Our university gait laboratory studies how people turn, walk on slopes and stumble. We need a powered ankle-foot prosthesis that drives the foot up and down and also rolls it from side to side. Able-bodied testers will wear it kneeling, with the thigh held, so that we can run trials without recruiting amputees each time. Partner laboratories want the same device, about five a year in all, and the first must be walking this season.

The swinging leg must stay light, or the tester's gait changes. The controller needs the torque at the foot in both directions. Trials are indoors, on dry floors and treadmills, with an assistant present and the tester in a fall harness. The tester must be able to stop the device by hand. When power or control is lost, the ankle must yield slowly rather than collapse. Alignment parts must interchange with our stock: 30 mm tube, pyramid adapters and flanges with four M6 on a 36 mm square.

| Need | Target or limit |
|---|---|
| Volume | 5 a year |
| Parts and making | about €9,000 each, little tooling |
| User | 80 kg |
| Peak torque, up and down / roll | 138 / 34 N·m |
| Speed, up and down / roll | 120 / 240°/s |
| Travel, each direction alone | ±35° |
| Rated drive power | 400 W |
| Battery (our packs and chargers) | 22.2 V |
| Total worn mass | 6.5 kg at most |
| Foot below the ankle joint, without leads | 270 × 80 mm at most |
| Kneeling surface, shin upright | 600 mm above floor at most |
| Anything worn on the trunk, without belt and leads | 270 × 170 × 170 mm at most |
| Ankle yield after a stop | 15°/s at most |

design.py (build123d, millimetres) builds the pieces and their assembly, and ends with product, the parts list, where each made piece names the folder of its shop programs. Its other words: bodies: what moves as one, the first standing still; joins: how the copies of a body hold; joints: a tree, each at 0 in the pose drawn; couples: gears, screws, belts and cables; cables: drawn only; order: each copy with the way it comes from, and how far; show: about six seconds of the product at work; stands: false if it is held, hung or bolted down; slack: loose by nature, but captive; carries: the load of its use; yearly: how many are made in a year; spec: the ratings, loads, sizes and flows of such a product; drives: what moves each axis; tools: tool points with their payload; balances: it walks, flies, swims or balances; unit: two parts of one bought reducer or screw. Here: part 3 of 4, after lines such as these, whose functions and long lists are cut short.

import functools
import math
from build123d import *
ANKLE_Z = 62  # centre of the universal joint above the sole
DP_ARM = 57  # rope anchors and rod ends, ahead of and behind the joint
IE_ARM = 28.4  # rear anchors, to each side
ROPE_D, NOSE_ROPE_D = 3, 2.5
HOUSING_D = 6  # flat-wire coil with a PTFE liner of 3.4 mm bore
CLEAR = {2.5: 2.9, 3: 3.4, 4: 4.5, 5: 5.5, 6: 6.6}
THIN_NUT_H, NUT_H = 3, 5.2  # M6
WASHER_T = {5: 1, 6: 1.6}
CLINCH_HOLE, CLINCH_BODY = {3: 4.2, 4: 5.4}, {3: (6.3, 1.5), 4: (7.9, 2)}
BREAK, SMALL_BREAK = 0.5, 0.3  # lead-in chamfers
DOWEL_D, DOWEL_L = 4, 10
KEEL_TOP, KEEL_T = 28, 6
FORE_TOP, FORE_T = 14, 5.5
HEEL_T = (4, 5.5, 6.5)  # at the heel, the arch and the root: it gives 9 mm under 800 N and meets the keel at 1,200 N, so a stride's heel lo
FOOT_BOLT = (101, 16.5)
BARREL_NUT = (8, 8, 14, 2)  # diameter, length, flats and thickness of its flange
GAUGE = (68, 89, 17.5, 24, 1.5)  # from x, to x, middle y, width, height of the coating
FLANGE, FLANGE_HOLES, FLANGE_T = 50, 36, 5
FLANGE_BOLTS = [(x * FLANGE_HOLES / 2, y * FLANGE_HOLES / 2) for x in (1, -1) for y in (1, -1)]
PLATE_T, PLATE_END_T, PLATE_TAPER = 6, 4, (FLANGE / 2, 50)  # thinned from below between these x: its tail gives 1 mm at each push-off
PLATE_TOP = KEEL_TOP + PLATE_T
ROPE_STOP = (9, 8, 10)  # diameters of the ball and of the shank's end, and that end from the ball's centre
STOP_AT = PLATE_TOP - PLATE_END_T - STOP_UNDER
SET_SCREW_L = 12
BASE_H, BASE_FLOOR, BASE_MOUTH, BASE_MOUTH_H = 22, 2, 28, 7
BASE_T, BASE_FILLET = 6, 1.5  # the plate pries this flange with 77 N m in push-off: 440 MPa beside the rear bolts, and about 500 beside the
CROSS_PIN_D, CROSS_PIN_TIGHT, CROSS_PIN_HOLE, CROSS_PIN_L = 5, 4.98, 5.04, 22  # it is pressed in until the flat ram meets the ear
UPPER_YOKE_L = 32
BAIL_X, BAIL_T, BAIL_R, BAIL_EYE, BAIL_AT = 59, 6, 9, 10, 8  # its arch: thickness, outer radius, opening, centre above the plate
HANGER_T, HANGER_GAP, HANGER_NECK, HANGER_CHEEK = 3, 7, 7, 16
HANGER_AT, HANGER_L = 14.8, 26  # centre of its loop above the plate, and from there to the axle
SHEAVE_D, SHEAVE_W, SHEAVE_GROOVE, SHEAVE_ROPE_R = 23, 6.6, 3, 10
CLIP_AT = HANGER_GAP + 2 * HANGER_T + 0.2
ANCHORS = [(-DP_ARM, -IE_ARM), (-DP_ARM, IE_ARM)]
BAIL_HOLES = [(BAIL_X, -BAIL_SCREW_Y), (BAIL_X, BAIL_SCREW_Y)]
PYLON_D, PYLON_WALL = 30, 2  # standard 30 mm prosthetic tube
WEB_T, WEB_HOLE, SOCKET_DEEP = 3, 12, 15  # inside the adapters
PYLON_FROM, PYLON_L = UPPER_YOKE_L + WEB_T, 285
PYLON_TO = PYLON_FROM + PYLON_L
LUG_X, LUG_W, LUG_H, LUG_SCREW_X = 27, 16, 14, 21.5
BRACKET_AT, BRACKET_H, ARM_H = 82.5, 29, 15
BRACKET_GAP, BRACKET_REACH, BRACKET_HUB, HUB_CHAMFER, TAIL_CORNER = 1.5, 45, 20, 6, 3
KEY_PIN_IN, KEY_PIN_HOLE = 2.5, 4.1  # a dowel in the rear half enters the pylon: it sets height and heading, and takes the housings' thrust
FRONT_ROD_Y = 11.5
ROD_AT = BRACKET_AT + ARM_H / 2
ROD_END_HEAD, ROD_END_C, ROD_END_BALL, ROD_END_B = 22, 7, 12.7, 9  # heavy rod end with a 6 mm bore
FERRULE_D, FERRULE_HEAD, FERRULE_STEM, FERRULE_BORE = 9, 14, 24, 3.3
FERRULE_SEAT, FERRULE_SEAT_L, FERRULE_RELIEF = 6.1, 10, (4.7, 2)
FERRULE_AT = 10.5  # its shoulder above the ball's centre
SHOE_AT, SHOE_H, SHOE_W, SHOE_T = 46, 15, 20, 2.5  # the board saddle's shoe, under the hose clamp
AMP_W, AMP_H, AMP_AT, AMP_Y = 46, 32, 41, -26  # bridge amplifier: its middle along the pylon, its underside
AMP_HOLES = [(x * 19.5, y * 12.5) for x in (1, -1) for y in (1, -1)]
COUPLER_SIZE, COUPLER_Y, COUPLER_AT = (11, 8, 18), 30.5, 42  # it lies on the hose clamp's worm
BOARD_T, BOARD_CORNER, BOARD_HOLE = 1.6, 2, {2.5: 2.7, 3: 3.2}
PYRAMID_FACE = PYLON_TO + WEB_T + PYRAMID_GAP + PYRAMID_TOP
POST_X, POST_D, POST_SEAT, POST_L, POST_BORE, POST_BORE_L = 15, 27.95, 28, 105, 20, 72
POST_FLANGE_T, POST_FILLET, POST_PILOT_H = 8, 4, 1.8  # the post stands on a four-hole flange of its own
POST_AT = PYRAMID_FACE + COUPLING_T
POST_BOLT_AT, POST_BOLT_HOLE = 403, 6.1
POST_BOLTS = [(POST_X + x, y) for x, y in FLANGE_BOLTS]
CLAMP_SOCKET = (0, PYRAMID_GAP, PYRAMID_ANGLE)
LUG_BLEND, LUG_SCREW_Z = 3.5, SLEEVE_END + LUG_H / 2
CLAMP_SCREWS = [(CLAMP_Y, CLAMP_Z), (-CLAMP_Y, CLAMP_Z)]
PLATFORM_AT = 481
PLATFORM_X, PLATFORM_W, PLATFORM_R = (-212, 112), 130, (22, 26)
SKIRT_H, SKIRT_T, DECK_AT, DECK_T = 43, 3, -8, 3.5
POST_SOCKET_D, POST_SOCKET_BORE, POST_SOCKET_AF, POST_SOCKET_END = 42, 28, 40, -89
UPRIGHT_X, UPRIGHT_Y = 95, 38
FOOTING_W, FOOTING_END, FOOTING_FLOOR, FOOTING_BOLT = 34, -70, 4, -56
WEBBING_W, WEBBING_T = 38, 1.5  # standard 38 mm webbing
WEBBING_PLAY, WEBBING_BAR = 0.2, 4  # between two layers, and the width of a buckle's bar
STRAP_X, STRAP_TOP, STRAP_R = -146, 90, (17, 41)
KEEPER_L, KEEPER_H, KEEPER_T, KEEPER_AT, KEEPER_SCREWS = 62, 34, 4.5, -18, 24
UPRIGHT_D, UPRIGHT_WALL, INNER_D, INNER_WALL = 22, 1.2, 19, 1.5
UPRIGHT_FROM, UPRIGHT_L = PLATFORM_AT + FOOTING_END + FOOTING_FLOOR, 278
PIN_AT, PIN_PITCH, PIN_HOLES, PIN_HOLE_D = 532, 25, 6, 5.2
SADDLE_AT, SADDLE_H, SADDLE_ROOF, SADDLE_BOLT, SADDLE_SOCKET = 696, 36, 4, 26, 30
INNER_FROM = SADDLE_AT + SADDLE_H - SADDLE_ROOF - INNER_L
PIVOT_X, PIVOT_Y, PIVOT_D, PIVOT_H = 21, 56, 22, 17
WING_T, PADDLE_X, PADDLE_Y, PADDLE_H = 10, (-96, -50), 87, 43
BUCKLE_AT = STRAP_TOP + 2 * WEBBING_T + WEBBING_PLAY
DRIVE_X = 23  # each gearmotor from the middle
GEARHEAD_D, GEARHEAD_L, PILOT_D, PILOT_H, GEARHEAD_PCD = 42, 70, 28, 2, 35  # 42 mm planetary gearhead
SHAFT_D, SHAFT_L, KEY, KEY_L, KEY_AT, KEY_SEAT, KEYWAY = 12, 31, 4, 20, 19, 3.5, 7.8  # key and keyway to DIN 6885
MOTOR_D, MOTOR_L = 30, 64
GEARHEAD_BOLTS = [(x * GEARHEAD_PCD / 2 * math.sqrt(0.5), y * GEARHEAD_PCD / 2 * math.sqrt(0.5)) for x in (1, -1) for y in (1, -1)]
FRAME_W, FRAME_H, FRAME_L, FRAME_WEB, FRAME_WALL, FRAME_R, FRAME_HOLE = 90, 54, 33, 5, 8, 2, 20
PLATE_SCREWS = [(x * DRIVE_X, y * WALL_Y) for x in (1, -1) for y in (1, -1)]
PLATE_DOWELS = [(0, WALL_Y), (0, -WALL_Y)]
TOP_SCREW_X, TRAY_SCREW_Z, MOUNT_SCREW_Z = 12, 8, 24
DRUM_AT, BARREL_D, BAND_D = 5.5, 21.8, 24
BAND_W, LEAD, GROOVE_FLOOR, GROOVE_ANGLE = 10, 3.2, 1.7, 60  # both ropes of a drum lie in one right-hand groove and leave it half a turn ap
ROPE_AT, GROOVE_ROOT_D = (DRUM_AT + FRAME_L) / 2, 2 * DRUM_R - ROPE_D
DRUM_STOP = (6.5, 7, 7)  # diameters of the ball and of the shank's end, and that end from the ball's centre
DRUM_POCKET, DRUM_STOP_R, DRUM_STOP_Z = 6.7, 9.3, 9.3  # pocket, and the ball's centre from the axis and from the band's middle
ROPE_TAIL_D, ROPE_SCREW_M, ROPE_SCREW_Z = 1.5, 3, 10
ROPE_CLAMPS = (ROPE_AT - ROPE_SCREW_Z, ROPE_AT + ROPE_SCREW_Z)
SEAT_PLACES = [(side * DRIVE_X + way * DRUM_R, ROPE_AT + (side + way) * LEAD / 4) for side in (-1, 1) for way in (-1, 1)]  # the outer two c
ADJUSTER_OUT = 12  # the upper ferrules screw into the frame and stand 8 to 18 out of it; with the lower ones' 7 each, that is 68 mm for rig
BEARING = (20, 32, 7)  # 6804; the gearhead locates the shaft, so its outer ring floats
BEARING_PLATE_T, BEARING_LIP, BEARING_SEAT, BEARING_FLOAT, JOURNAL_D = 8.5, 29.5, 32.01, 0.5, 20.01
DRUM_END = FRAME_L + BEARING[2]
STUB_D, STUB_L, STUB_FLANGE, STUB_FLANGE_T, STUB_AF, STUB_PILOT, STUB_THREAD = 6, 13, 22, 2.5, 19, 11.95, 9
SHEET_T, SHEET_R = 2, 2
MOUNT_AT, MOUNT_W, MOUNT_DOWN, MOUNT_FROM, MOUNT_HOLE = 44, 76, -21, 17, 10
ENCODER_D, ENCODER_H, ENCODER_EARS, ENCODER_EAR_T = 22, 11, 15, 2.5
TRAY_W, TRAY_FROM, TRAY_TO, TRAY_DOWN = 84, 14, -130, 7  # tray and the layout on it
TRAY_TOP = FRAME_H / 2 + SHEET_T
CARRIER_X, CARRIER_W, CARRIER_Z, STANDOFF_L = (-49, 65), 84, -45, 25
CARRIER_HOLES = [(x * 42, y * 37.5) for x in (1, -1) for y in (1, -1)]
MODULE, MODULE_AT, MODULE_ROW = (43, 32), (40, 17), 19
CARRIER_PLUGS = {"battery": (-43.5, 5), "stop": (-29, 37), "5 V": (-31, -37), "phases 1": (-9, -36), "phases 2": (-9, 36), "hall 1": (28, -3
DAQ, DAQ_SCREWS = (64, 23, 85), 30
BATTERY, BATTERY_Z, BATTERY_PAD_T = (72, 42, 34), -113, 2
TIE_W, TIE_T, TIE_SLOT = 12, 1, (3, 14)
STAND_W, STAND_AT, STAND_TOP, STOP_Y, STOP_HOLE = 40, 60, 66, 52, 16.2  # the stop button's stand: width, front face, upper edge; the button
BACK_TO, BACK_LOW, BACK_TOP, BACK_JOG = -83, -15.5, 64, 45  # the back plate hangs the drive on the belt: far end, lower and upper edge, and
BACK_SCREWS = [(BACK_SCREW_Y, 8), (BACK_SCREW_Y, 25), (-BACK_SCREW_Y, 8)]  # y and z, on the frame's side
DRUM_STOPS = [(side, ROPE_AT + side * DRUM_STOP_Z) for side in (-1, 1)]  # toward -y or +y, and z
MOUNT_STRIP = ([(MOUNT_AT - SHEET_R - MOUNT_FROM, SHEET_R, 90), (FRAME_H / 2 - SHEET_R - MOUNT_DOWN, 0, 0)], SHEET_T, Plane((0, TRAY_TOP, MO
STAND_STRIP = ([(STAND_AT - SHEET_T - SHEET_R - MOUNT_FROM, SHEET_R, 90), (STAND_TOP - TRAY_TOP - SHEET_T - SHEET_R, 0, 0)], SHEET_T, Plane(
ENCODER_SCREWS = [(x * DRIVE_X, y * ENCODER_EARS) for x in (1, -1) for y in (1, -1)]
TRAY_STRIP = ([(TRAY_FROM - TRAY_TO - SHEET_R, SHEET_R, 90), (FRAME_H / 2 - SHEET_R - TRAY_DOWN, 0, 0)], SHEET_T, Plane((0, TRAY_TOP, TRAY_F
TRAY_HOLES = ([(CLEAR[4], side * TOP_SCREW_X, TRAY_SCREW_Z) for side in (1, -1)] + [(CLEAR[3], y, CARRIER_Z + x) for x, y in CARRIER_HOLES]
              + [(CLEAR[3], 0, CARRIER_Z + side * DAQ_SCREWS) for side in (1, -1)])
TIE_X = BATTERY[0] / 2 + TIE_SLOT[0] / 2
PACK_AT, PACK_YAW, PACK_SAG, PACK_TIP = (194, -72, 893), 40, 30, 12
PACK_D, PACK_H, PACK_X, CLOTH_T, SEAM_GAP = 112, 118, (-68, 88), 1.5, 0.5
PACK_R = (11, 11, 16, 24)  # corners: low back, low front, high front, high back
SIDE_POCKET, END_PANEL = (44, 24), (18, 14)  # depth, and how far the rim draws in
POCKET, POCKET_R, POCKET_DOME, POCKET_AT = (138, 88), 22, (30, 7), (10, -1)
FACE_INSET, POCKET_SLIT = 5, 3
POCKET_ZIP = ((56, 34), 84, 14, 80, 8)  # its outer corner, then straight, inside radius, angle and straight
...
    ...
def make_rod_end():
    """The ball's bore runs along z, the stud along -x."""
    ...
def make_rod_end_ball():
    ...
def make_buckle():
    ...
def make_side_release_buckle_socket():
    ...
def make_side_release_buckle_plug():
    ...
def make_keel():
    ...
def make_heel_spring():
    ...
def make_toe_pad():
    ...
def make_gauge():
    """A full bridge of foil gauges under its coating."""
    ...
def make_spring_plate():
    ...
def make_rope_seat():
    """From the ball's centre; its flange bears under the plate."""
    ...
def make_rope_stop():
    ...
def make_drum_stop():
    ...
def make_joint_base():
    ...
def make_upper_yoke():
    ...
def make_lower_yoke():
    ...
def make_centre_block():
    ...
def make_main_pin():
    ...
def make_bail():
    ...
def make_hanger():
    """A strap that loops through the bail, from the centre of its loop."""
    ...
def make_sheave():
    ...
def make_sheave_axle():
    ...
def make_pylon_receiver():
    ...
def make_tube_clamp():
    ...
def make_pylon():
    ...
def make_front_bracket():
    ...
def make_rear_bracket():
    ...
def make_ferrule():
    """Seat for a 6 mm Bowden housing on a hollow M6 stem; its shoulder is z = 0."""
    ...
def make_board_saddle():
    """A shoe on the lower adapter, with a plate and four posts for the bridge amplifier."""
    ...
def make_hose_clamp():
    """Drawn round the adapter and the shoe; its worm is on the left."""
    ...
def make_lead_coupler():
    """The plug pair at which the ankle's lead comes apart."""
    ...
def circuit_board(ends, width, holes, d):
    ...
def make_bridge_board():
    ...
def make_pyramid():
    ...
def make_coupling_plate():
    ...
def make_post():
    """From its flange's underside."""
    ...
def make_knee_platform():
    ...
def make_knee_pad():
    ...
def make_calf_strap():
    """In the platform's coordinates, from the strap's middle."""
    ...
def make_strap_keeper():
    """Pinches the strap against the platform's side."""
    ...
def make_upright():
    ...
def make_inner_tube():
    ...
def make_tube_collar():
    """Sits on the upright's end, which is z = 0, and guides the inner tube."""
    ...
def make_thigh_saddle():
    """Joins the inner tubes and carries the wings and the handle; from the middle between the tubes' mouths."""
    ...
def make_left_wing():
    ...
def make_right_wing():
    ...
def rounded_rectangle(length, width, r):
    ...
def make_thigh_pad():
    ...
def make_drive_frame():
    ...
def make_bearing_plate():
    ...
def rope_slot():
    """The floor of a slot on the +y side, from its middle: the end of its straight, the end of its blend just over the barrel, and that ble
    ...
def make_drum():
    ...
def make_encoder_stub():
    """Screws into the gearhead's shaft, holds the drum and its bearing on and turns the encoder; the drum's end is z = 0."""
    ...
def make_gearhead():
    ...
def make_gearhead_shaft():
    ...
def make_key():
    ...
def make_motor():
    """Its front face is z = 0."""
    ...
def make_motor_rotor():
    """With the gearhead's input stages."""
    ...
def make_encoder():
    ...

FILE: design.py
def make_encoder_disc():
    with BuildPart() as wheel:
        bore = (STUB_D - 0.02) / 2
        turned([(bore, 2.1), (5, 2.1), (5, 6), (8.5, 6), (8.5, 6.5), (5, 6.5), (5, ENCODER_H - 2.1), (bore, ENCODER_H - 2.1)])
    return wheel.part


def make_encoder_bracket():
    with BuildPart() as bracket:
        extrude(ribbon(*MOUNT_STRIP), MOUNT_W / 2, both=True)
        for side in (1, -1):
            disc(MOUNT_HOLE, MOUNT_AT, MOUNT_AT + SHEET_T, (side * DRIVE_X, 0), CUT)
            hole(CLEAR[4], (side * TOP_SCREW_X, TRAY_TOP, MOUNT_SCREW_Z), (0, -1, 0), SHEET_T)
        for at in ENCODER_SCREWS:
            disc(CLINCH_HOLE[3], MOUNT_AT, MOUNT_AT + SHEET_T, at, CUT)
    return bracket.part

def make_stop_stand():
    with BuildPart() as stand:
        extrude(ribbon(*STAND_STRIP), STAND_W / 2, both=True)
        disc(STOP_HOLE, STAND_AT - SHEET_T, STAND_AT, (0, STOP_Y), CUT)
        for side in (1, -1):
            hole(CLEAR[4], (side * TOP_SCREW_X, TRAY_TOP, MOUNT_SCREW_Z), (0, 1, 0), SHEET_T)
    return stand.part


def make_tray():
    """Carries the electronics; its bent end rests on the motors."""
    with BuildPart() as tray:
        extrude(ribbon(*TRAY_STRIP), TRAY_W / 2, both=True)
        for d, x, z in TRAY_HOLES:
            hole(d, (x, TRAY_TOP, z), (0, -1, 0), SHEET_T)
        for side in (1, -1):
            disc(MOTOR_D + 0.4, TRAY_TO - SHEET_T, TRAY_TO, (side * DRIVE_X, 0), CUT)
            x, (w, length) = side * TIE_X, TIE_SLOT
            block(x - w / 2, x + w / 2, FRAME_H / 2, TRAY_TOP, BATTERY_Z - length / 2, BATTERY_Z + length / 2, CUT)
    return tray.part


def make_back_plate():
    """From the frame's side it steps out to the pack's back, where it is screwed to the hip flaps."""
    foot = BREAK - FRAME_H / 2
    view = [(foot, FRAME_L, 2), (FRAME_H / 2, FRAME_L, 4), (BACK_TOP, 4, 6), (BACK_TOP, BACK_TO, 6), (BACK_LOW, BACK_TO, 6), (BACK_LOW, 2.5, 1.5), (foot, 2.5, 2)]
    with BuildPart() as plate:
        extrude(ribbon(*BACK_STRIP), BACK_TOP + 1, both=True)
        extrude(outline(view, Plane.YZ), PACK_D, both=True, mode=Mode.INTERSECT)
        for y, z in BACK_SCREWS:
            hole(CLEAR[4], (FRAME_W / 2, y, z), (1, 0, 0), SHEET_T)
        for place in BELT_FIXINGS:
            hole(CLINCH_HOLE[4], (DRIVE.inverse() * place).position, (-1, 0, 0), CLOTH_T + SHEET_T)
    return plate.part


def case(length, width, h, r):
    extrude(outline(rounded_rectangle(length, width, r)), h)


def make_battery():
    with BuildPart() as battery:
        case(BATTERY[0], BATTERY[2], BATTERY[1], 3)
    return battery.part


def make_battery_pad():
    with BuildPart() as pad:
        case(BATTERY[0], BATTERY[2], BATTERY_PAD_T, 3)
    return pad.part


def make_battery_strap():
    w, h = BATTERY[0], BATTERY[1] + BATTERY_PAD_T + SHEET_T
    with BuildPart() as strap:
        with BuildSketch():
            RectangleRounded(w + 2 * TIE_T, h + 2 * TIE_T, TIE_T)
            Rectangle(w, h, mode=CUT)
        extrude(amount=TIE_W / 2, both=True)
    return strap.part


def make_acquisition_unit():
    width, h, length = DAQ
    with BuildPart() as unit:
        case(length, width, h, 4)
        chamfer(unit.edges().group_by(Axis.Z)[-1], 2)
        for side in (1, -1):
            block(-30, 30, side * (width / 2 - 6), side * width / 2, 12, h, CUT)
            disc(3, 0, 6, (side * DAQ_SCREWS, 0), CUT)
    return unit.part


def make_computer():
    length, h, width = COMPUTER
    with BuildPart() as computer:
        case(length, width, h, 6)
        fillet(computer.edges().group_by(Axis.Z)[-1], 3)
        for side in (1, -1):
            disc(3, 0, 6, (side * COMPUTER_SCREWS, 0), CUT)
    return computer.part


def make_carrier_board():
    return circuit_board(CARRIER_X, CARRIER_W, CARRIER_HOLES, BOARD_HOLE[3])


def make_servo_amplifier():
    """It stands on its two pin headers."""
    length, width = MODULE
    with BuildPart() as module:
        for side in (1, -1):
            block(side * MODULE_ROW - 1.25, side * MODULE_ROW + 1.25, -14, 14, 0, 5)
        block(-length / 2, length / 2, -width / 2, width / 2, 5, 5 + BOARD_T)
        with Locations((-11, 0, 8.6)), GridLocations(0, 10, 1, 3):
            Box(8, 8, 4)
        with Locations((-1, 0, 7.1)), GridLocations(6, 10, 2, 3):
            Box(4, 5, 1)
        block(7, 17, -5, 5, 6.6, 8)
    return module.part


def make_emergency_stop_body():
    with BuildPart() as body:
        Cylinder(EMERGENCY_STOP_COLLAR / 2, EMERGENCY_STOP_COLLAR_H, align=(Align.CENTER, Align.CENTER, Align.MIN))
        fillet(body.edges().group_by(Axis.Z)[-1], 1.2)
        Cylinder(EMERGENCY_STOP_D / 2, EMERGENCY_STOP_MAX_PANEL + EMERGENCY_STOP_NUT_H + 2, rotation=(180, 0, 0), align=(Align.CENTER, Align.CENTER, Align.MIN))
        with Locations((0, 0, EMERGENCY_STOP_COLLAR_H)):
            Cylinder(0.41 * EMERGENCY_STOP_D + 0.15, 2 * EMERGENCY_STOP_TRAVEL + 2, mode=Mode.SUBTRACT)  # the head's stem slides here
    return body.part


def make_emergency_stop_head():
    with BuildPart() as head:
        with Locations((0, 0, EMERGENCY_STOP_RISE - EMERGENCY_STOP_HEAD_H / 2)):
            Cylinder(EMERGENCY_STOP_HEAD / 2, EMERGENCY_STOP_HEAD_H)
        fillet(head.edges().group_by(Axis.Z)[-1], 0.5 * EMERGENCY_STOP_HEAD_H)
        fillet(head.edges().group_by(Axis.Z)[0], 1.5)
        with Locations((0, 0, EMERGENCY_STOP_COLLAR_H - 0.8)):
            Cylinder(0.41 * EMERGENCY_STOP_D, EMERGENCY_STOP_RISE - EMERGENCY_STOP_COLLAR_H - 2, align=(Align.CENTER, Align.CENTER, Align.MIN))
        if EMERGENCY_STOP_KEY_D:
            with Locations((0, 0, EMERGENCY_STOP_RISE - 1)):
                Cylinder(EMERGENCY_STOP_KEY_D / 2, 5, align=(Align.CENTER, Align.CENTER, Align.MIN))
            with Locations((0, 0, EMERGENCY_STOP_RISE + 4)):
                Box(2, 0.55 * EMERGENCY_STOP_KEY_D, 6, mode=Mode.SUBTRACT)  # keyway
        else:
            with BuildSketch(Plane.XY.offset(EMERGENCY_STOP_RISE)):  # arrows that show the way to turn
                for a in (0, 120, 240):
                    SlotArc(CenterArc((0, 0), 0.19 * EMERGENCY_STOP_HEAD, a, 60), 0.035 * EMERGENCY_STOP_HEAD)
                    with Locations(Location((0.19 * EMERGENCY_STOP_HEAD * math.cos(math.radians(a)), 0.19 * EMERGENCY_STOP_HEAD * math.sin(math.radians(a)), 0), (0, 0, a + 30))):
                        RegularPolygon(0.07 * EMERGENCY_STOP_HEAD, 3)
            extrude(amount=-0.7, mode=Mode.SUBTRACT)
    return head.part


def make_emergency_stop_nut():
    with BuildPart() as nut:
        with Locations((0, 0, -EMERGENCY_STOP_PANEL - EMERGENCY_STOP_NUT_H / 2)):
            Cylinder(EMERGENCY_STOP_NUT / 2, EMERGENCY_STOP_NUT_H)
            with PolarLocations(EMERGENCY_STOP_NUT / 2, 12):
                Cylinder(0.05 * EMERGENCY_STOP_NUT, EMERGENCY_STOP_NUT_H, mode=Mode.SUBTRACT)
            Cylinder(EMERGENCY_STOP_D / 2, EMERGENCY_STOP_NUT_H, mode=Mode.SUBTRACT)
    return nut.part


def make_emergency_stop_contacts():
    top = -EMERGENCY_STOP_MAX_PANEL - EMERGENCY_STOP_NUT_H - 2
    with BuildPart() as contacts:
        with Locations((0, 0, top - 3)):
            Box(EMERGENCY_STOP_COLLAR, EMERGENCY_STOP_COLLAR, 6)  # coupling on the body's end
        fillet(contacts.edges().filter_by(Axis.Z), 2)
        with Locations((0, 0, (top - 6 - EMERGENCY_STOP_DEEP) / 2)):
            with GridLocations(EMERGENCY_STOP_BLOCK_W, 0, EMERGENCY_STOP_BLOCKS, 1):
                Box(EMERGENCY_STOP_BLOCK_W - 0.3, EMERGENCY_STOP_BLOCK_L, EMERGENCY_STOP_DEEP + top - 6)
        if EMERGENCY_STOP_SCREW:
            with GridLocations(EMERGENCY_STOP_BLOCK_W, EMERGENCY_STOP_BLOCK_L, EMERGENCY_STOP_BLOCKS, 2):
                with Locations((0, 0, 8 - EMERGENCY_STOP_DEEP)):
                    Box(4.5, 12, 4.5, mode=Mode.SUBTRACT)  # the wire goes in at the block's end
            with GridLocations(EMERGENCY_STOP_BLOCK_W, EMERGENCY_STOP_BLOCK_L - 10, EMERGENCY_STOP_BLOCKS, 2):
                with Locations((0, 0, -EMERGENCY_STOP_DEEP)):
                    Cylinder(EMERGENCY_STOP_SCREW / 2 + 0.5, 6, mode=Mode.SUBTRACT)
                with Locations((0, 0, 2.2 - EMERGENCY_STOP_DEEP)):
                    Cylinder(EMERGENCY_STOP_SCREW / 2, 2.4)  # terminal screw, sunk
                with Locations((0, 0, 1 - EMERGENCY_STOP_DEEP)):
                    Box(EMERGENCY_STOP_SCREW, 1, 1.6, mode=Mode.SUBTRACT)
        else:
            with Locations((0, 0, -EMERGENCY_STOP_DEEP - EMERGENCY_STOP_TERM_L / 2)):
                with GridLocations(EMERGENCY_STOP_BLOCK_W, EMERGENCY_STOP_BLOCK_L - 1.6 * EMERGENCY_STOP_TERM_W, EMERGENCY_STOP_BLOCKS, 2):
                    Box(EMERGENCY_STOP_TERM_W, EMERGENCY_STOP_TERM_T, EMERGENCY_STOP_TERM_L)
    return contacts.part


def make_grommet():
    with BuildPart() as grommet:
        r = LEAD_HOLE / 2
        turned([(2.5, -1.5), (r + 1.5, -1.5, 1), (r + 1.5, 0), (r, 0), (r, CLOTH_T), (r + 1.5, CLOTH_T), (r + 1.5, CLOTH_T + 1.5, 1), (2.5, CLOTH_T + 1.5)])
    return grommet.part


# ================================================================ waist pack
def pack_section():
    """Across the pack: y and z, with the corners' radii."""
    return [(y * PACK_D / 2, z * PACK_H / 2, r) for (y, z), r in zip(((1, -1), (-1, -1), (-1, 1), (1, 1)), PACK_R)]


def gusset_path():
    a, b, c, d = PACK_R
    straights = (PACK_H / 2 - a - SEAM_GAP / 2, PACK_D - a - b, PACK_H - b - c, PACK_D - c - d)
    return [*((s, r - CLOTH_T, 90) for s, r in zip(straights, PACK_R)), (PACK_H / 2 - d - SEAM_GAP / 2, 0, 0)]


GUSSET_STRIP = (gusset_path(), CLOTH_T, Plane((PACK_X[0], PACK_D / 2, -SEAM_GAP / 2), (0, 0, -1), (-1, 0, 0)))


MAIN_ZIP_RUN = [(ZIP_START, -PACK_H), (PACK_D, -PACK_H), (PACK_D, PACK_H), (-PACK_D, PACK_H), (-PACK_D, MAIN_ZIP_END), (ZIP_START, MAIN_ZIP_END)]
END_ZIP_RUN = [(-PACK_D, -PACK_H), (-MOUTH_W / 2, -PACK_H), (-MOUTH_W / 2, END_ZIP_END), (PACK_D, END_ZIP_END), (PACK_D, PACK_H), (-PACK_D, PACK_H)]


def zip_run(x, run, mode):
    """Round the pack but for the lid's hinge."""
    extrude(outline(run, Plane.YZ.offset(x)), ZIP_W, dir=(1, 0, 0), mode=mode)


def make_pack_body():
    """One panel of padded cloth round the drive, with its seam at the back."""
    with BuildPart() as body:
        extrude(ribbon(*GUSSET_STRIP), PACK_X[1] - PACK_X[0], dir=(1, 0, 0))
        for d, x, y in BOTTOM_HOLES:
            hole(d, (x, y, -PACK_H / 2), (0, 0, 1), CLOTH_T)
        for d, x, z in FRONT_HOLES:
            hole(d, (x, -PACK_D / 2, z), (0, 1, 0), CLOTH_T)
        for x in VENT_X:
            hole(VENT_D, (x, VENT_Y, PACK_H / 2), (0, 0, -1), CLOTH_T)
        for place in BELT_FIXINGS:
            hole(CLEAR[4], (PACK.inverse() * place).position, (0, -1, 0), CLOTH_T)
        mouth_outline = [(MOUTH_X, -MOUTH_W / 2, 5), (PACK_X[1] + 1, -MOUTH_W / 2), (PACK_X[1] + 1, MOUTH_W / 2), (MOUTH_X, MOUTH_W / 2, 5)]
        extrude(outline(mouth_outline), -PACK_H, mode=CUT)
        zip_run(PACK_X[0], MAIN_ZIP_RUN, CUT)
        zip_run(END_ZIP_X, END_ZIP_RUN, CUT)
    return body.part


def dome(corners, depth, draw_in, under=0.0):
    """A cushion on the outline at z = 0, or the surface that lies so far under it."""
    sections = []
    for turn in range(0, 85, 12):
        sin, cos = math.sin(math.radians(turn)), math.cos(math.radians(turn))
        slope = math.hypot(depth * cos, draw_in * sin)
        out, inset = under * depth * cos / slope, draw_in * (1 - cos)
        z = depth * sin - under * draw_in * sin / slope
        shrunk = [(p[0] - math.copysign(inset + out, p[0]), p[1] - math.copysign(inset + out, p[1]), p[2] - out) for p in corners]
        sections.append(outline(shrunk, Plane.XY.offset(z)).face())
    return Solid.make_loft([s.outer_wire() for s in sections])


def dome_top(depth):
    return depth * math.sin(math.radians(84))


def shaped_panel(corners, depth, draw_in, z0=0, z1=PACK_H):
    """The cloth of a cushion, between two heights."""
    with BuildPart() as panel:
        add(dome(corners, depth, draw_in))
        add(dome(corners, depth, draw_in, CLOTH_T), mode=CUT)
        block(-PACK_H, PACK_H, -PACK_H, PACK_H, z0 or -PACK_H, z1, Mode.INTERSECT)
    return panel.part


def side_pocket_section():
    return [(-y, z, r) for y, z, r in pack_section()]


def front_pocket_section():
    return rounded_rectangle(*POCKET, POCKET_R)


def make_side_gusset():
    """Its seam with the side pocket is left open under the zip."""
    return shaped_panel(side_pocket_section(), *SIDE_POCKET, z1=SIDE_SEAM)


def make_side_pocket():
    return shaped_panel(side_pocket_section(), *SIDE_POCKET, z0=SIDE_SEAM)


def make_end_panel():
    with BuildPart() as panel:
        add(shaped_panel(pack_section(), *END_PANEL))
        disc(STOP_WINDOW, 0, END_PANEL[0], (0, STOP_Z), CUT)
    return panel.part


def make_front_pocket():
    """The wall on which the pocket's face is sewn."""
    return shaped_panel(front_pocket_section(), *POCKET_DOME, z1=dome_top(POCKET_DOME[0]) - CLOTH_T)


def along_pocket_zip(width, short=0):
    """A band along the zip's middle, so much shorter at each end."""
    (x, y), first, radius, angle, last = POCKET_ZIP
    margin = (ZIP_W - width) / 2
    return ribbon([(first - short, radius + margin, angle), (last - short, 0, 0)], width, Plane((x - short, y - margin, 0), (-1, 0, 0), (0, 0, 1)))


def make_pocket_face():
    """With the slit through which the computer goes in; its outside is z = 0."""
    with BuildPart() as face:
        extrude(outline(rounded_rectangle(POCKET[0] - 2 * FACE_INSET, POCKET[1] - 2 * FACE_INSET, POCKET_R)), CLOTH_T, dir=(0, 0, -1))
        extrude(along_pocket_zip(POCKET_SLIT, 2), CLOTH_T, dir=(0, 0, -1), mode=CUT)
    return face.part


def make_pocket_panel():
    """A wear patch that is sewn over the front pocket's lower edge."""
    with BuildPart() as panel:
        extrude(outline(POCKET_PANEL), CLOTH_T, dir=(0, 0, 1))
    return panel.part


def zip_pull(plane):
    """Slider and tab; the tab hangs along -y of the plane."""
    with BuildSketch(plane) as slider:
        RectangleRounded(10, 12, 3)
    extrude(slider.sketch, ZIP_T + 3)
    with BuildSketch(plane.offset(ZIP_T + 1.5)) as tab:
        add(outline([(3, 0), (-3, 0), (-5.5, -32, 4.5), (5.5, -32, 4.5)]))
        with Locations((0, -26)):
            Circle(2.2, mode=CUT)
    extrude(tab.sketch, 2)


def make_pocket_zip():
    """On the front pocket's face, which is z = 0."""
    with BuildPart() as zipper:
        extrude(along_pocket_zip(ZIP_W), ZIP_T, dir=(0, 0, 1))
        zip_pull(Plane((52, 29, 0), (math.cos(math.radians(PACK_SAG)), math.sin(math.radians(PACK_SAG)), 0), (0, 0, 1)))
        zip_pull(Plane((-38, 22, 0), (math.cos(math.radians(75)), math.sin(math.radians(75)), 0), (0, 0, 1)))
    return zipper.part


def lid_zip(run):
    """Its tape lies in the cloth's place from x = 0 on."""
    inside = [(y - math.copysign(CLOTH_T, y), z - math.copysign(CLOTH_T, z), r - CLOTH_T) for y, z, r in pack_section()]
    extrude(outline(pack_section(), Plane.YZ), ZIP_W, dir=(1, 0, 0))
    extrude(outline(inside, Plane.YZ), ZIP_W, dir=(1, 0, 0), mode=CUT)
    zip_run(0, run, Mode.INTERSECT)


def make_main_zip():
    """Its coil stands proud over the top and down the front."""
    _, _, front, back = PACK_R
    with BuildPart() as zipper:
        lid_zip(MAIN_ZIP_RUN)
        zip_pull(Plane((ZIP_W / 2, ZIP_START + 7, -PACK_H / 2), (1, 0, 0), (0, 0, -1)))
        start = Plane((0, PACK_D / 2 - back, PACK_H / 2 + ZIP_T), (0, -1, 0), (1, 0, 0))
        extrude(ribbon([(PACK_D - back - front, front, 90), (PACK_H / 2 - front - MAIN_ZIP_END, 0, 0)], ZIP_T, start), ZIP_W, dir=(1, 0, 0))
    return zipper.part


def make_end_zip():
    """Its slider rests low on the front."""
    sag = math.radians(PACK_SAG)
    with BuildPart() as zipper:
        lid_zip(END_ZIP_RUN)
        zip_pull(Plane((ZIP_W / 2, -PACK_D / 2, PACK_R[1] + 10 - PACK_H / 2), (math.cos(sag), 0, math.sin(sag)), (0, -1, 0)))
    return zipper.part


def make_side_zip():
    """In the side pocket's coordinates."""
    with BuildPart() as zipper:
        add(dome(side_pocket_section(), *SIDE_POCKET, -ZIP_T))
        block(-36, PACK_D, 30, PACK_H, SIDE_ZIP_AT, SIDE_ZIP_AT + ZIP_W, Mode.INTERSECT)
        zip_pull(Plane((PACK_D / 2 - 7.5, 32, SIDE_SEAM), (0.45, 0, -0.9), (0.9, 0, 0.45)))
        add(dome(side_pocket_section(), *SIDE_POCKET), mode=CUT)
    return zipper.part


def make_hip_flap():
    """Runs from the pack's back round the hip, and narrows to the belt."""
    wide, narrow = FLAP_W[0] / 2, FLAP_W[1] / 2
    half = [(0, wide), (FLAP_X[1] - FLAP_X[0], wide), (FLAP_REACH, narrow), (2 * FLAP_REACH, narrow)]
    with BuildPart() as flap:
        extrude(ribbon(*FLAP_STRIP), wide, both=True)
        extrude(outline([*half, *((x, -y) for x, y in half[::-1])]), FLAP_R, both=True, mode=Mode.INTERSECT)
        for x, z in BELT_SCREWS[:2]:
            disc(CLEAR[4], 0, FLAP_T, (x - FLAP_X[0], z), CUT)
    return flap.part


def belt_strip(bar, *end):
    """From the hip flap round the wearer to a bar of the clasp, which lies so far from the middle."""
    round_the_hip = [(FLAP_X[2] - BELT_FROM, BELT_R, 90), (BELT_SIDE, BELT_R, 90)]
    return [*round_the_hip, *round_a_bar(FLAP_X[2] - bar, CLASP_BAR_TOP), *end], WEBBING_T, Plane.XZ


PLUG_BAR = SIDE_RELEASE_BUCKLE_L - SIDE_RELEASE_BUCKLE_SOCKET - 1.5 * SIDE_RELEASE_BUCKLE_BAR - SIDE_RELEASE_BUCKLE_SLOT
BELT_STRIP = belt_strip(SIDE_RELEASE_BUCKLE_SOCKET - SIDE_RELEASE_BUCKLE_BAR / 2, (BELT_LAP, 0, 0))
LONG_BELT_STRIP = belt_strip(PLUG_BAR, (FLAP_X[2] - PLUG_BAR - BAR_EXIT, FLAP_R + WEBBING_PLAY, -90), (BELT_SIDE, 0, 0))


def webbing(strip):
    with BuildPart() as belt:
        extrude(ribbon(*strip), WEBBING_W / 2, both=True)
    return belt.part


def make_belt():
    """Its end is looped round the socket's bar and sewn down."""
    return webbing(BELT_STRIP)


def make_long_belt():
    """It is threaded through the plug, and drawn tight by its tail."""
    return webbing(LONG_BELT_STRIP)


# ================================================================ places
def point(place, x=0, y=0, z=0):
    return [round(v, 3) for v in (place * Pos(x, y, z)).position]


def way(place, x=0, y=0, z=0):
    return [round(v, 6) for v in ((place * Pos(x, y, z)).position - place.position).normalized()]


def facing(at, z):
    return Plane(at, z_dir=z).location


def set_screw_places(place, *socket):
    return [place * facing(tip + out * SET_SCREW_L, out) for tip, out in set_screw_ways(*socket)]


SIDES = (-1, 1)  # right, then left
WORLD = Location()
ANKLE = Pos(0, 0, ANKLE_Z)
BASE = Pos(0, 0, PLATE_TOP)
HANGER = BASE * Pos(BAIL_X, 0, HANGER_AT)
AXLE = HANGER * facing((HANGER_GAP / 2 + HANGER_T, 0, HANGER_L), (-1, 0, 0))
RECEIVER = LEG * Pos(0, 0, UPPER_YOKE_L) * FLIP
CLAMP = LEG * Pos(0, 0, PYLON_TO + WEB_T)
BRACKET = LEG * Pos(0, 0, BRACKET_AT)
ROD_ENDS = [*(LEG * Pos(-DP_ARM, s * IE_ARM, ROD_AT) * Rot(0, 0, 180) for s in SIDES), *(LEG * Pos(DP_ARM, s * FRONT_ROD_Y, ROD_AT) for s in SIDES)]
AMP = LEG * frame((0, AMP_Y, AMP_AT), (1, 0, 0), (0, -1, 0))
COUPLER = LEG * Pos(0, COUPLER_Y, COUPLER_AT)
PYRAMID = LEG * Pos(0, 0, PYRAMID_FACE) * FLIP
PLATFORM = LEG * Pos(0, 0, PLATFORM_AT)
STRAP = PLATFORM * Pos(STRAP_X, 0, 0)
KEEPERS = [PLATFORM * frame((STRAP_X, s * (PLATFORM_W / 2 + WEBBING_T), KEEPER_AT), (1, 0, 0), (0, s, 0)) for s in SIDES]
SADDLE = LEG * Pos(UPRIGHT_X, 0, SADDLE_AT)
CROSS_BOLTS = [(PLATFORM_AT + FOOTING_BOLT, FOOTING_W + 2 * WASHER_T[5]), (PIN_AT, UPRIGHT_D), (SADDLE_AT + SADDLE_BOLT, SADDLE_SOCKET + 2 * WASHER_T[5])]  # height, grip
POST_BOLT_ENDS = [LEG * facing((POST_X, s * (POST_SOCKET_AF / 2 + WASHER_T[6]), POST_BOLT_AT), (0, s, 0)) for s in SIDES]
AXES = [DRIVE * Pos(s * DRIVE_X, 0, 0) * Rot(0, 0, turn) for s, turn in zip(SIDES, (0, 180))]  # the rope screws face the frame's open sides
ROPE_SCREWS = [p * facing((-BARREL_D / 2 - ROPE_TAIL_D, 0, z), (-1, 0, 0)) for p in AXES for z in ROPE_CLAMPS]
BALL_ENDS = [p * Pos(0, side * DRUM_STOP_R, z) for p in AXES for side, z in DRUM_STOPS]
SEATS = [DRIVE * frame((x, -FRAME_H / 2, z), (0, 0, 1), (0, -1, 0)) for x, z in SEAT_PLACES]
LOWER_FERRULES, UPPER_FERRULES = [p * Pos(0, 0, FERRULE_AT) for p in ROD_ENDS], [p * Pos(0, 0, ADJUSTER_OUT) for p in SEATS]
FERRULE_NUTS = [*(p * Rot(a, 0, 0) * Pos(0, 0, ROD_END_B / 2) for a in (0, 180) for p in ROD_ENDS), *SEATS]
ON_TRAY = DRIVE * frame((0, TRAY_TOP, CARRIER_Z), (0, 0, 1), (0, 1, 0))
CARRIER = ON_TRAY * Pos(0, 0, STANDOFF_L)
CELLS = DRIVE * frame((0, TRAY_TOP, BATTERY_Z), (1, 0, 0), (0, 1, 0))
STOP = DRIVE * Pos(0, STOP_Y, STAND_AT)
FRONT = PACK * frame((POCKET_AT[0], -PACK_D / 2, POCKET_AT[1]), (1, 0, 0), (0, -1, 0))
BOX = FRONT * Pos(COMPUTER_X - POCKET_AT[0], 0, 0)
SIDE = PACK * frame((PACK_X[0], 0, 0), (0, -1, 0), (-1, 0, 0))
CLASP = BELT * frame((0, FLAP_T + 2 * FLAP_R + BELT_SIDE, 0), (1, 0, 0), (0, 1, 0))


def cross_bolt_places(k, nut=False):
    z, grip = CROSS_BOLTS[k]
    out = -1 if nut else 1
    return [LEG * facing((UPRIGHT_X, s * (UPRIGHT_Y + out * grip / 2), z), (0, s * out, 0)) for s in SIDES]


if __name__ == "__main__":
    button = functools.cache(make_button_screw)
    thin_nut, lock_nut, set_screw, ferrule = make_nut(6, THIN_NUT_H), make_nut(5, 4.7, 1.5), make_set_screw(), make_ferrule()
    large_lock_nut, barrel_nut, dowel = make_nut(6, NUT_H, 1.8), make_barrel_nut(), make_dowel(DOWEL_D, DOWEL_L)
    toe_pad, gauge, rope_stop, large_washer = make_toe_pad(), make_gauge(), make_rope_stop(), make_ring(6.4, 18, WASHER_T[6])
    rope_seat, drum_stop = make_rope_seat(), make_drum_stop()
    rope_screw, clinch_nut, belt_nut, belt_washer, base_bolt = make_rope_screw(), make_clinch_nut(3), make_clinch_nut(4), make_ring(*BELT_WASHER), make_sunk_screw(6, 30)
    rod_end, ball, keeper, keeper_screw = make_rod_end(), make_rod_end_ball(), make_strap_keeper(), make_tapping_screw()
    upright, inner_tube, collar, thigh_pad, thumb_screw = make_upright(), make_inner_tube(), make_tube_collar(), make_thigh_pad(), make_thumb_screw()
    gearhead, shaft, motor, rotor, key, drum = make_gearhead(), make_gearhead_shaft(), make_motor(), make_motor_rotor(), make_key(), make_drum()
    stub, encoder, encoder_disc, face_screw = make_encoder_stub(), make_encoder(), make_encoder_disc(), make_sunk_screw(4, 12)

    inner_ring, outer_ring = make_ring(BEARING[0], 23.8, BEARING[2]), make_ring(23.9, BEARING[1], BEARING[2])
    standoff, module, flap = make_standoff(), make_servo_amplifier(), make_hip_flap()
    insert, small_washer, washer, wide_washer = make_ring(2.5, 3.5, -4), make_ring(5.3, 10, WASHER_T[5]), make_ring(6.4, 12, WASHER_T[6]), make_ring(3.2, 9, 0.8)
    forefoot = [Pos(FOOT_BOLT[0], s * FOOT_BOLT[1], 0) for s in SIDES]
    on_pocket = FRONT * Pos(0, 0, dome_top(POCKET_DOME[0]))
    assembly = Compound(children=[
        Location() * make_keel(),  # Foot keel-1
        Location() * make_heel_spring(),  # Heel spring-1
        *[Pos(0, 0, (FORE_TOP - FORE_T) / 2) * Rot(a, 0, 0) * toe_pad for a in (180, 0)],  # Toe pad
        *[p * Pos(0, 0, FORE_TOP) * large_washer for p in forefoot],  # Foot washer
        *[p * Pos(0, 0, FORE_TOP + WASHER_T[6]) * button(6, 12) for p in forefoot],  # Foot bolt
        *[p * Pos(0, 0, FORE_TOP - FORE_T - HEEL_T[2] + BARREL_NUT[3]) * barrel_nut for p in forefoot],  # Foot nut
        *[Pos(0, s * GAUGE[2], 0) * gauge for s in SIDES],  # Strain bridge
        Pos(0, 0, KEEL_TOP) * make_spring_plate(),  # Spring plate-1
        BASE * make_joint_base(),  # Joint base-1
        *[Pos(x, y, KEEL_TOP - KEEL_T) * FLIP * base_bolt for x, y in FLANGE_BOLTS],  # Base bolt
        *[BASE * Pos(x, y, BASE_T) * large_lock_nut for x, y in FLANGE_BOLTS],  # Base nut
        *[Pos(x, y, STOP_AT) * rope_seat for x, y in ANCHORS],  # Rope seat
        *[Pos(x, y, STOP_AT) * rope_stop for x, y in ANCHORS],  # Rope stop
        BASE * Pos(BAIL_X, 0, 0) * make_bail(),  # Bail-1
        *[Pos(x, y, PLATE_TOP - PLATE_END_T) * FLIP * button(5, 10) for x, y in BAIL_HOLES],  # Bail screw
        HANGER * make_hanger(),  # Hanger-1
        HANGER * facing((0, 0, HANGER_L), (1, 0, 0)) * make_sheave(),  # Sheave-1
        AXLE * make_sheave_axle(),  # Sheave axle-1
        AXLE * Pos(0, 0, CLIP_AT) * make_clip(),  # Axle clip-1
        ANKLE * Rot(0, 0, 90) * FLIP * make_lower_yoke(),  # Lower yoke-1
        ANKLE * Rot(90, 0, 0) * make_centre_block(),  # Centre block-1
        ANKLE * Rot(90, 0, 0) * make_main_pin(),  # Main pin-1
        ANKLE * facing((-CROSS_PIN_L / 2, 0, 0), (1, 0, 0)) * make_dowel(CROSS_PIN_D, CROSS_PIN_L),  # Cross pin-1
        LEG * make_upper_yoke(),  # Upper yoke-1
        RECEIVER * make_pylon_receiver(),  # Pylon receiver-1
        *[p * set_screw for socket in ((BASE, BASE_FLOOR), (RECEIVER, 0), (CLAMP, *CLAMP_SOCKET)) for p in set_screw_places(*socket)],  # Set screw
        LEG * Pos(0, 0, PYLON_FROM) * make_pylon(),  # Pylon-1
        BRACKET * make_front_bracket(),  # Front bracket-1
        BRACKET * make_rear_bracket(),  # Rear bracket-1
        *[BRACKET * facing((-BRACKET_HUB, y, z), (-1, 0, 0)) * make_cap_screw(6, 30) for y, z in CLAMP_SCREWS],  # Bracket screw
        *[p * rod_end for p in ROD_ENDS],  # Rod end
        *[p * ball for p in ROD_ENDS],  # Rod end ball
        *[p * ferrule for p in (*LOWER_FERRULES, *UPPER_FERRULES)],  # Ferrule
        *[p * thin_nut for p in FERRULE_NUTS],  # Ferrule nut
        LEG * Pos(0, 0, SHOE_AT) * make_board_saddle(),  # Board saddle-1
        LEG * Pos(0, 0, SHOE_AT + 2.5) * make_hose_clamp(),  # Hose clamp-1
        COUPLER * make_lead_coupler(),  # Lead coupler-1
        *[AMP * Pos(x, y, 0) * insert for x, y in AMP_HOLES],  # Board insert
        AMP * make_bridge_board(),  # Bridge board-1
        *[AMP * Pos(x, y, BOARD_T) * button(2.5, 6) for x, y in AMP_HOLES],  # Board screw
        CLAMP * make_tube_clamp(),  # Tube clamp-1
        CLAMP * facing((LUG_SCREW_X, LUG_W / 2, LUG_SCREW_Z), (0, 1, 0)) * make_cap_screw(5, 16),  # Clamp screw-1
        PYRAMID * make_pyramid(),  # Pyramid-1
        *[PYRAMID * Pos(x, y, FLANGE_T) * button(6, 14) for x, y in FLANGE_BOLTS],  # Pyramid bolt
        LEG * Pos(0, 0, PYRAMID_FACE) * make_coupling_plate(),  # Coupling plate-1
        LEG * Pos(POST_X, 0, POST_AT) * make_post(),  # Post-1
        *[LEG * Pos(x, y, POST_AT + POST_FLANGE_T) * button(6, 16) for x, y in POST_BOLTS],  # Post screw
        *[p * dowel for p in (LEG * facing((KEY_PIN_IN - PYLON_D / 2, 0, ROD_AT), (-1, 0, 0)), *(DRIVE * Pos(x, y, FRAME_L - DOWEL_L / 2) for x, y in PLATE_DOWELS))],  # Dowel
        *[p * FLIP * washer for p in POST_BOLT_ENDS],  # Post washer
        POST_BOLT_ENDS[0] * button(6, 55),  # Post bolt-1
        POST_BOLT_ENDS[1] * large_lock_nut,  # Post nut-1
        PLATFORM * make_knee_platform(),  # Knee platform-1
        PLATFORM * Pos(0, 0, DECK_AT) * make_knee_pad(),  # Knee pad-1
        STRAP * make_calf_strap(),  # Calf strap-1
        *[p * keeper for p in KEEPERS],  # Strap keeper
        *[p * Pos(s * KEEPER_SCREWS / 2, 0, KEEPER_T - 2) * keeper_screw for p in KEEPERS for s in SIDES],  # Keeper screw
        STRAP * Pos(0, 0, BUCKLE_AT) * Rot(0, 0, 90) * make_buckle(),  # Buckle-1
        *[LEG * Pos(UPRIGHT_X, s * UPRIGHT_Y, UPRIGHT_FROM) * upright for s in SIDES],  # Upright
        *[LEG * Pos(UPRIGHT_X, s * UPRIGHT_Y, INNER_FROM) * inner_tube for s in SIDES],  # Inner tube
        *[LEG * Pos(UPRIGHT_X, s * UPRIGHT_Y, UPRIGHT_FROM + UPRIGHT_L) * collar for s in SIDES],  # Tube collar
        *[p * button(5, 45) for p in cross_bolt_places(0)],  # Footing bolt
        *[p * button(5, 30) for p in cross_bolt_places(1)],  # Height bolt
        *[p * button(5, 40) for p in cross_bolt_places(2)],  # Saddle bolt
        *[p * lock_nut for k in range(3) for p in cross_bolt_places(k, nut=True)],  # Lock nut
        *[p * FLIP * small_washer for k in (0, 2) for at_nut in (False, True) for p in cross_bolt_places(k, at_nut)],  # Bolt washer
        SADDLE * make_thigh_saddle(),  # Thigh saddle-1
        SADDLE * make_right_wing(),  # Right wing-1
        SADDLE * make_left_wing(),  # Left wing-1
        *[SADDLE * Pos(PIVOT_X, s * PIVOT_Y, BARREL_NUT[3]) * barrel_nut for s in SIDES],  # Pivot nut
        *[SADDLE * Pos(PIVOT_X, s * PIVOT_Y, SADDLE_H) * thumb_screw for s in SIDES],  # Thumb screw
        *[SADDLE * frame((sum(PADDLE_X) / 2, s * (PADDLE_Y - WING_T), PADDLE_H / 2), (1, 0, 0), (0, -s, 0)) * thigh_pad for s in SIDES],  # Thigh pad
        DRIVE * make_drive_frame(),  # Drive frame-1
        *[p * gearhead for p in AXES],  # Gearhead
        *[p * shaft for p in AXES],  # Gearhead shaft
        *[p * Pos(0, 0, -GEARHEAD_L) * motor for p in AXES],  # Motor
        *[p * Pos(0, 0, -GEARHEAD_L) * rotor for p in AXES],  # Motor rotor
        *[p * Pos(x, y, FRAME_WEB) * face_screw for p in AXES for x, y in GEARHEAD_BOLTS],  # Gearhead screw
        *[p * frame((KEY_SEAT, 0, KEY_AT), (0, 0, 1), (1, 0, 0)) * key for p in AXES],  # Key
        *[p * drum for p in AXES],  # Drum
        *[p * Rot(0, 90, 0) * drum_stop for p in BALL_ENDS],  # Drum stop
        *[p * rope_screw for p in ROPE_SCREWS],  # Rope screw
        *[p * Pos(0, 0, FRAME_L) * inner_ring for p in AXES],  # Bearing inner ring
        *[p * Pos(0, 0, FRAME_L) * outer_ring for p in AXES],  # Bearing outer ring
        DRIVE * Pos(0, 0, FRAME_L) * make_bearing_plate(),  # Bearing plate-1
        *[DRIVE * Pos(x, y, FRAME_L + BEARING_PLATE_T) * button(4, 16) for x, y in PLATE_SCREWS],  # Plate screw
        *[p * Pos(0, 0, DRUM_END) * stub for p in AXES],  # Encoder stub
        DRIVE * make_encoder_bracket(),  # Encoder bracket-1
        *[DRIVE * Pos(s * DRIVE_X, 0, MOUNT_AT + SHEET_T) * encoder for s in SIDES],  # Encoder
        *[p * Pos(0, 0, MOUNT_AT + SHEET_T) * encoder_disc for p in AXES],  # Encoder disc
        *[DRIVE * Pos(x, y, MOUNT_AT + SHEET_T + ENCODER_EAR_T) * button(3, 6) for x, y in ENCODER_SCREWS],  # Encoder screw
        *[DRIVE * Pos(x, y, MOUNT_AT) * FLIP * clinch_nut for x, y in ENCODER_SCREWS],  # Clinch nut
        DRIVE * make_stop_stand(),  # Stop stand-1
        *[DRIVE * facing((s * TOP_SCREW_X, TRAY_TOP + SHEET_T, MOUNT_SCREW_Z), (0, 1, 0)) * button(4, 10) for s in SIDES],  # Stand screw
        DRIVE * make_tray(),  # Tray-1
        *[DRIVE * facing((s * TOP_SCREW_X, TRAY_TOP, TRAY_SCREW_Z), (0, 1, 0)) * button(4, 8) for s in SIDES],  # Sheet screw
        ON_TRAY * make_acquisition_unit(),  # Acquisition unit-1
        *[ON_TRAY * Pos(x, y, 0) * standoff for x, y in CARRIER_HOLES],  # Standoff
        *[ON_TRAY * Pos(x, y, -SHEET_T) * FLIP * button(3, 6) for x, y in (*CARRIER_HOLES, (DAQ_SCREWS, 0), (-DAQ_SCREWS, 0))],  # Tray screw
        CARRIER * make_carrier_board(),  # Carrier board-1
        *[CARRIER * Pos(x, y, BOARD_T) * button(3, 6) for x, y in CARRIER_HOLES],  # Carrier screw
        *[CARRIER * Pos(MODULE_AT[0], s * MODULE_AT[1], BOARD_T) * module for s in SIDES],  # Servo amplifier
        CELLS * make_battery_pad(),  # Battery pad-1
        CELLS * Pos(0, 0, BATTERY_PAD_T) * make_battery(),  # Battery-1
        DRIVE * Pos(0, TRAY_TOP + (BATTERY[1] + BATTERY_PAD_T - SHEET_T) / 2, BATTERY_Z) * make_battery_strap(),  # Battery strap-1
        DRIVE * make_back_plate(),  # Back plate-1
        *[DRIVE * facing((FRAME_W / 2 + SHEET_T, y, z), (1, 0, 0)) * button(4, 8) for y, z in BACK_SCREWS],  # Back screw
        *[p * Pos(0, 0, -CLOTH_T - SHEET_T) * FLIP * belt_nut for p in BELT_FIXINGS],  # Belt nut
        *[p * Pos(0, 0, FLAP_T) * belt_washer for p in BELT_FIXINGS],  # Belt washer
        *[p * Pos(0, 0, FLAP_T + BELT_WASHER[2]) * button(4, 10) for p in BELT_FIXINGS],  # Belt screw
        PACK * make_pack_body(),  # Pack body-1
        PACK * Pos(*LEAD_AT, -PACK_H / 2) * make_grommet(),  # Grommet-1
        STOP * make_emergency_stop_body(),  # Stop button-1
        STOP * make_emergency_stop_head(),  # Stop head-1
        STOP * make_emergency_stop_nut(),  # Stop nut-1
        STOP * make_emergency_stop_contacts(),  # Stop contacts-1
        BOX * make_computer(),  # Computer-1
        *[BOX * Pos(s * COMPUTER_SCREWS, 0, -CLOTH_T) * FLIP * wide_washer for s in SIDES],  # Computer washer
        *[BOX * Pos(s * COMPUTER_SCREWS, 0, -CLOTH_T - 0.8) * FLIP * button(3, 6) for s in SIDES],  # Computer screw
        SIDE * make_side_gusset(),  # Side gusset-1
        SIDE * make_side_pocket(),  # Side pocket-1
        PACK * frame((PACK_X[1], 0, 0), (0, 1, 0), (1, 0, 0)) * make_end_panel(),  # End panel-1
        FRONT * make_front_pocket(),  # Front pocket-1
        on_pocket * make_pocket_face(),  # Pocket face-1
        on_pocket * make_pocket_panel(),  # Pocket panel-1
        on_pocket * make_pocket_zip(),  # Pocket zip-1
        PACK * Pos(PACK_X[0], 0, 0) * make_main_zip(),  # Main zip-1
        PACK * Pos(END_ZIP_X, 0, 0) * make_end_zip(),  # End zip-1
        SIDE * make_side_zip(),  # Side zip-1
        *[BELT * frame((s * FLAP_X[0], 0, 0), (s, 0, 0), (0, 1, 0)) * flap for s in SIDES],  # Hip flap
        BELT * frame((-BELT_FROM, FLAP_T, 0), (-1, 0, 0), (0, 1, 0)) * make_belt(),  # Belt-1
        BELT * frame((BELT_FROM, FLAP_T, 0), (1, 0, 0), (0, 1, 0)) * make_long_belt(),  # Long belt-1
        CLASP * make_side_release_buckle_socket(),  # Clasp socket-1
        CLASP * make_side_release_buckle_plug(),  # Clasp plug-1
    ])


# ================================================================ cables
def on(body, place, at, heading):
    return [body, point(place, *at), way(place, *heading)]


def run(place, *points, body="shin", first=None, last=None):
    """A smooth way through points, each heading from the one before to the one after."""
    ps = [Vector(p) for p in points]
    steps = [(b - a).normalized() for a, b in zip(ps, ps[1:])]
    headings = [first or steps[0], *(a + b for a, b in zip(steps, steps[1:])), last or steps[-1]]
    return [on(body, place, tuple(p), tuple(h)) for p, h in zip(ps, headings)]


def cable(d, finish, *legs):
    return {"d": d, "finish": finish, "through": [stop for leg in legs for stop in leg]}


def backward(through):
    return [[body, at, *([-v for v in h] for h in heading)] for body, at, *heading in through[::-1]]


def taut(start, end):
    """A span of rope that stays straight as its ends move."""
    return [stop[:2] for stop in (start, end)]


UP, DOWN, X, Y, BACK, RIGHT = (0, 0, 1), (0, 0, -1), (1, 0, 0), (0, 1, 0), (-1, 0, 0), (0, -1, 0)
SEAT_OF = (0, 3, 1, 2)  # the upper seat of each rod end's housing
HOUSING_WAYS = [
    [(51, -66, 700), (38, -78, 609), (9, -76, 485), (-9, -73, 425), (-22, -46, 290), (-46, -30, 175)],
    [(54, -54, 700), (43, -73, 609), (15, -74, 485), (-3, -70, 420), (-34, -20, 290), (-50, 22, 175)],
    [(58, -64, 700), (42, -83, 609), (12, -82, 485), (-4, -78, 425), (-1, -48, 290), (38, -16, 175)],
    [(60, -57, 700), (48, -78, 609), (19, -80, 485), (5, -73, 420), (8, -36, 290), (42, 4, 175)],
]


def housing(k):
    ends = (FERRULE_HEAD - FERRULE_SEAT_L, FERRULE_HEAD + 2)
    upper = [on("shin", UPPER_FERRULES[SEAT_OF[k]], (0, 0, z), UP) for z in ends]
    lower = [on(f"ball {k + 1}", LOWER_FERRULES[k], (0, 0, z), DOWN) for z in ends[::-1]]
    return upper + run(LEG, (52, -50, 745), *HOUSING_WAYS[k], (*(LEG.inverse() * LOWER_FERRULES[k]).position,))[1:-1] + lower


def on_drum(seat, angle, radius, z, ahead=1, inward=0):
    """So many degrees from the rope screw, the way that the rope is wound."""
    drum, hand = seat // 2, SIDES[seat % 2]
    a = math.radians(180 - hand * angle)
    return on(f"drum {drum + 1}", AXES[drum], (radius * math.cos(a), radius * math.sin(a), z), (ahead * hand * math.sin(a), -ahead * hand * math.cos(a), -hand * inward))


def in_drum_stop(seat, x):
    return on(f"drum {seat // 2 + 1}", BALL_ENDS[seat], (x, 0, 0), X)


def rope_tail(seat):
    """Round the rope screw, and into the stop's shank."""
    hand, clamp = SIDES[seat % 2], ROPE_CLAMPS[seat % 2]
    loop, r = (ROPE_SCREW_M + ROPE_TAIL_D) / 2, (BARREL_D + ROPE_TAIL_D) / 2
    turn, outer, inner = math.degrees(loop / r), clamp + hand * loop, clamp - hand * loop
    return [on_drum(seat, 2 * turn, r, outer, -1), on_drum(seat, 0, r, outer, -1), on_drum(seat, -turn, r, clamp, 0, 1), on_drum(seat, 0, r, inner), in_drum_stop(seat, -DRUM_STOP[2])]


def wraps(k):
    """From its stop along the drum's groove, to two turns for a rear rope and two and a half for the nose rope, and out through the ferrule."""
    seat = SEAT_OF[k]
    hand, z_stop, z_out = SIDES[seat % 2], DRUM_STOPS[seat % 2][1], SEAT_PLACES[seat][1]
    wrap, d = (720, ROPE_D) if k < 2 else (900, NOSE_ROPE_D)
    r, aside, (straight, blend, _) = (GROOVE_ROOT_D + d) / 2, DRUM_STOP_Z - 2 * LEAD, rope_slot()
    pocket = [in_drum_stop(seat, x) for x in (-DRUM_STOP[2], 0, straight.X)]
    run_out = on_drum(seat, 90 + math.degrees(math.atan2(blend.X, blend.Y)), r, z_stop)
    turns = [on_drum(seat, angle, r, z_out + hand * (LEAD * (wrap - angle) / 360 + aside * max(0, 360 - angle) / 180)) for angle in range(225, wrap + 1, 45)]
    return [*pocket, run_out, *turns, on("shin", UPPER_FERRULES[seat], (0, 0, -FERRULE_STEM), UP)]


def rope(k, end):
    """From its drum through its housing, and straight on to the foot."""
    return wraps(k) + housing(k) + taut(on(f"ball {k + 1}", ROD_ENDS[k], (0, 0, FERRULE_AT - FERRULE_STEM), DOWN), end)


def anchored(k):
    ball, _, length = ROPE_STOP
    throat = on("foot", WORLD, (*ANCHORS[k], STOP_AT + ball / 2), DOWN)
    return rope(k, throat) + [on(f"rope end {k + 1}", WORLD, (*ANCHORS[k], z), DOWN) for z in (STOP_AT, STOP_AT - length)]


def at_sheave(angle):
    """So many degrees from the sheave's lowest point."""
    return on("hanger" if angle else "cross", HANGER * Pos(0, 0, HANGER_L) * Rot(angle, 0, 0), (0, 0, -SHEAVE_ROPE_R), Y)


# the nose rope runs through the sheave as the foot rolls, so only the toe's rise and fall draws it
BRAID = "#b4b7bb Vectran rope fabric"  # twelve strands, pre-stretched, with a grey polyurethane coat against wear and light
ROPES = [*(cable(ROPE_D, BRAID, anchored(k)) for k in (0, 1)),
         cable(NOSE_ROPE_D, BRAID, rope(2, at_sheave(-90)), map(at_sheave, (-60, 0, 60)), backward(rope(3, at_sheave(90))))]
ROPE_TAILS = [cable(ROPE_TAIL_D, BRAID, rope_tail(seat)) for seat in range(4)]
HOUSINGS = [cable(HOUSING_D, "black plastic", housing(k)) for k in range(4)]


def tie(centre, r, finish):
    return cable(2, finish, [on("shin", LEG * Pos(*centre) * Rot(0, 12, 0) * Rot(0, 0, a), (r, 0, 0), Y) for a in range(0, 361, 90)])


def socket(name, above, shift=0, along=0):
    """A plug on the carrier board, in the pack's coordinates."""
    x, y = CARRIER_PLUGS[name]
    return tuple((PACK.inverse() * CARRIER * Pos(x + along, y + shift, BOARD_T + above)).position)


def in_pack(d, finish, *points, first, last):
    return cable(d, finish, run(PACK, *points, first=first, last=last))
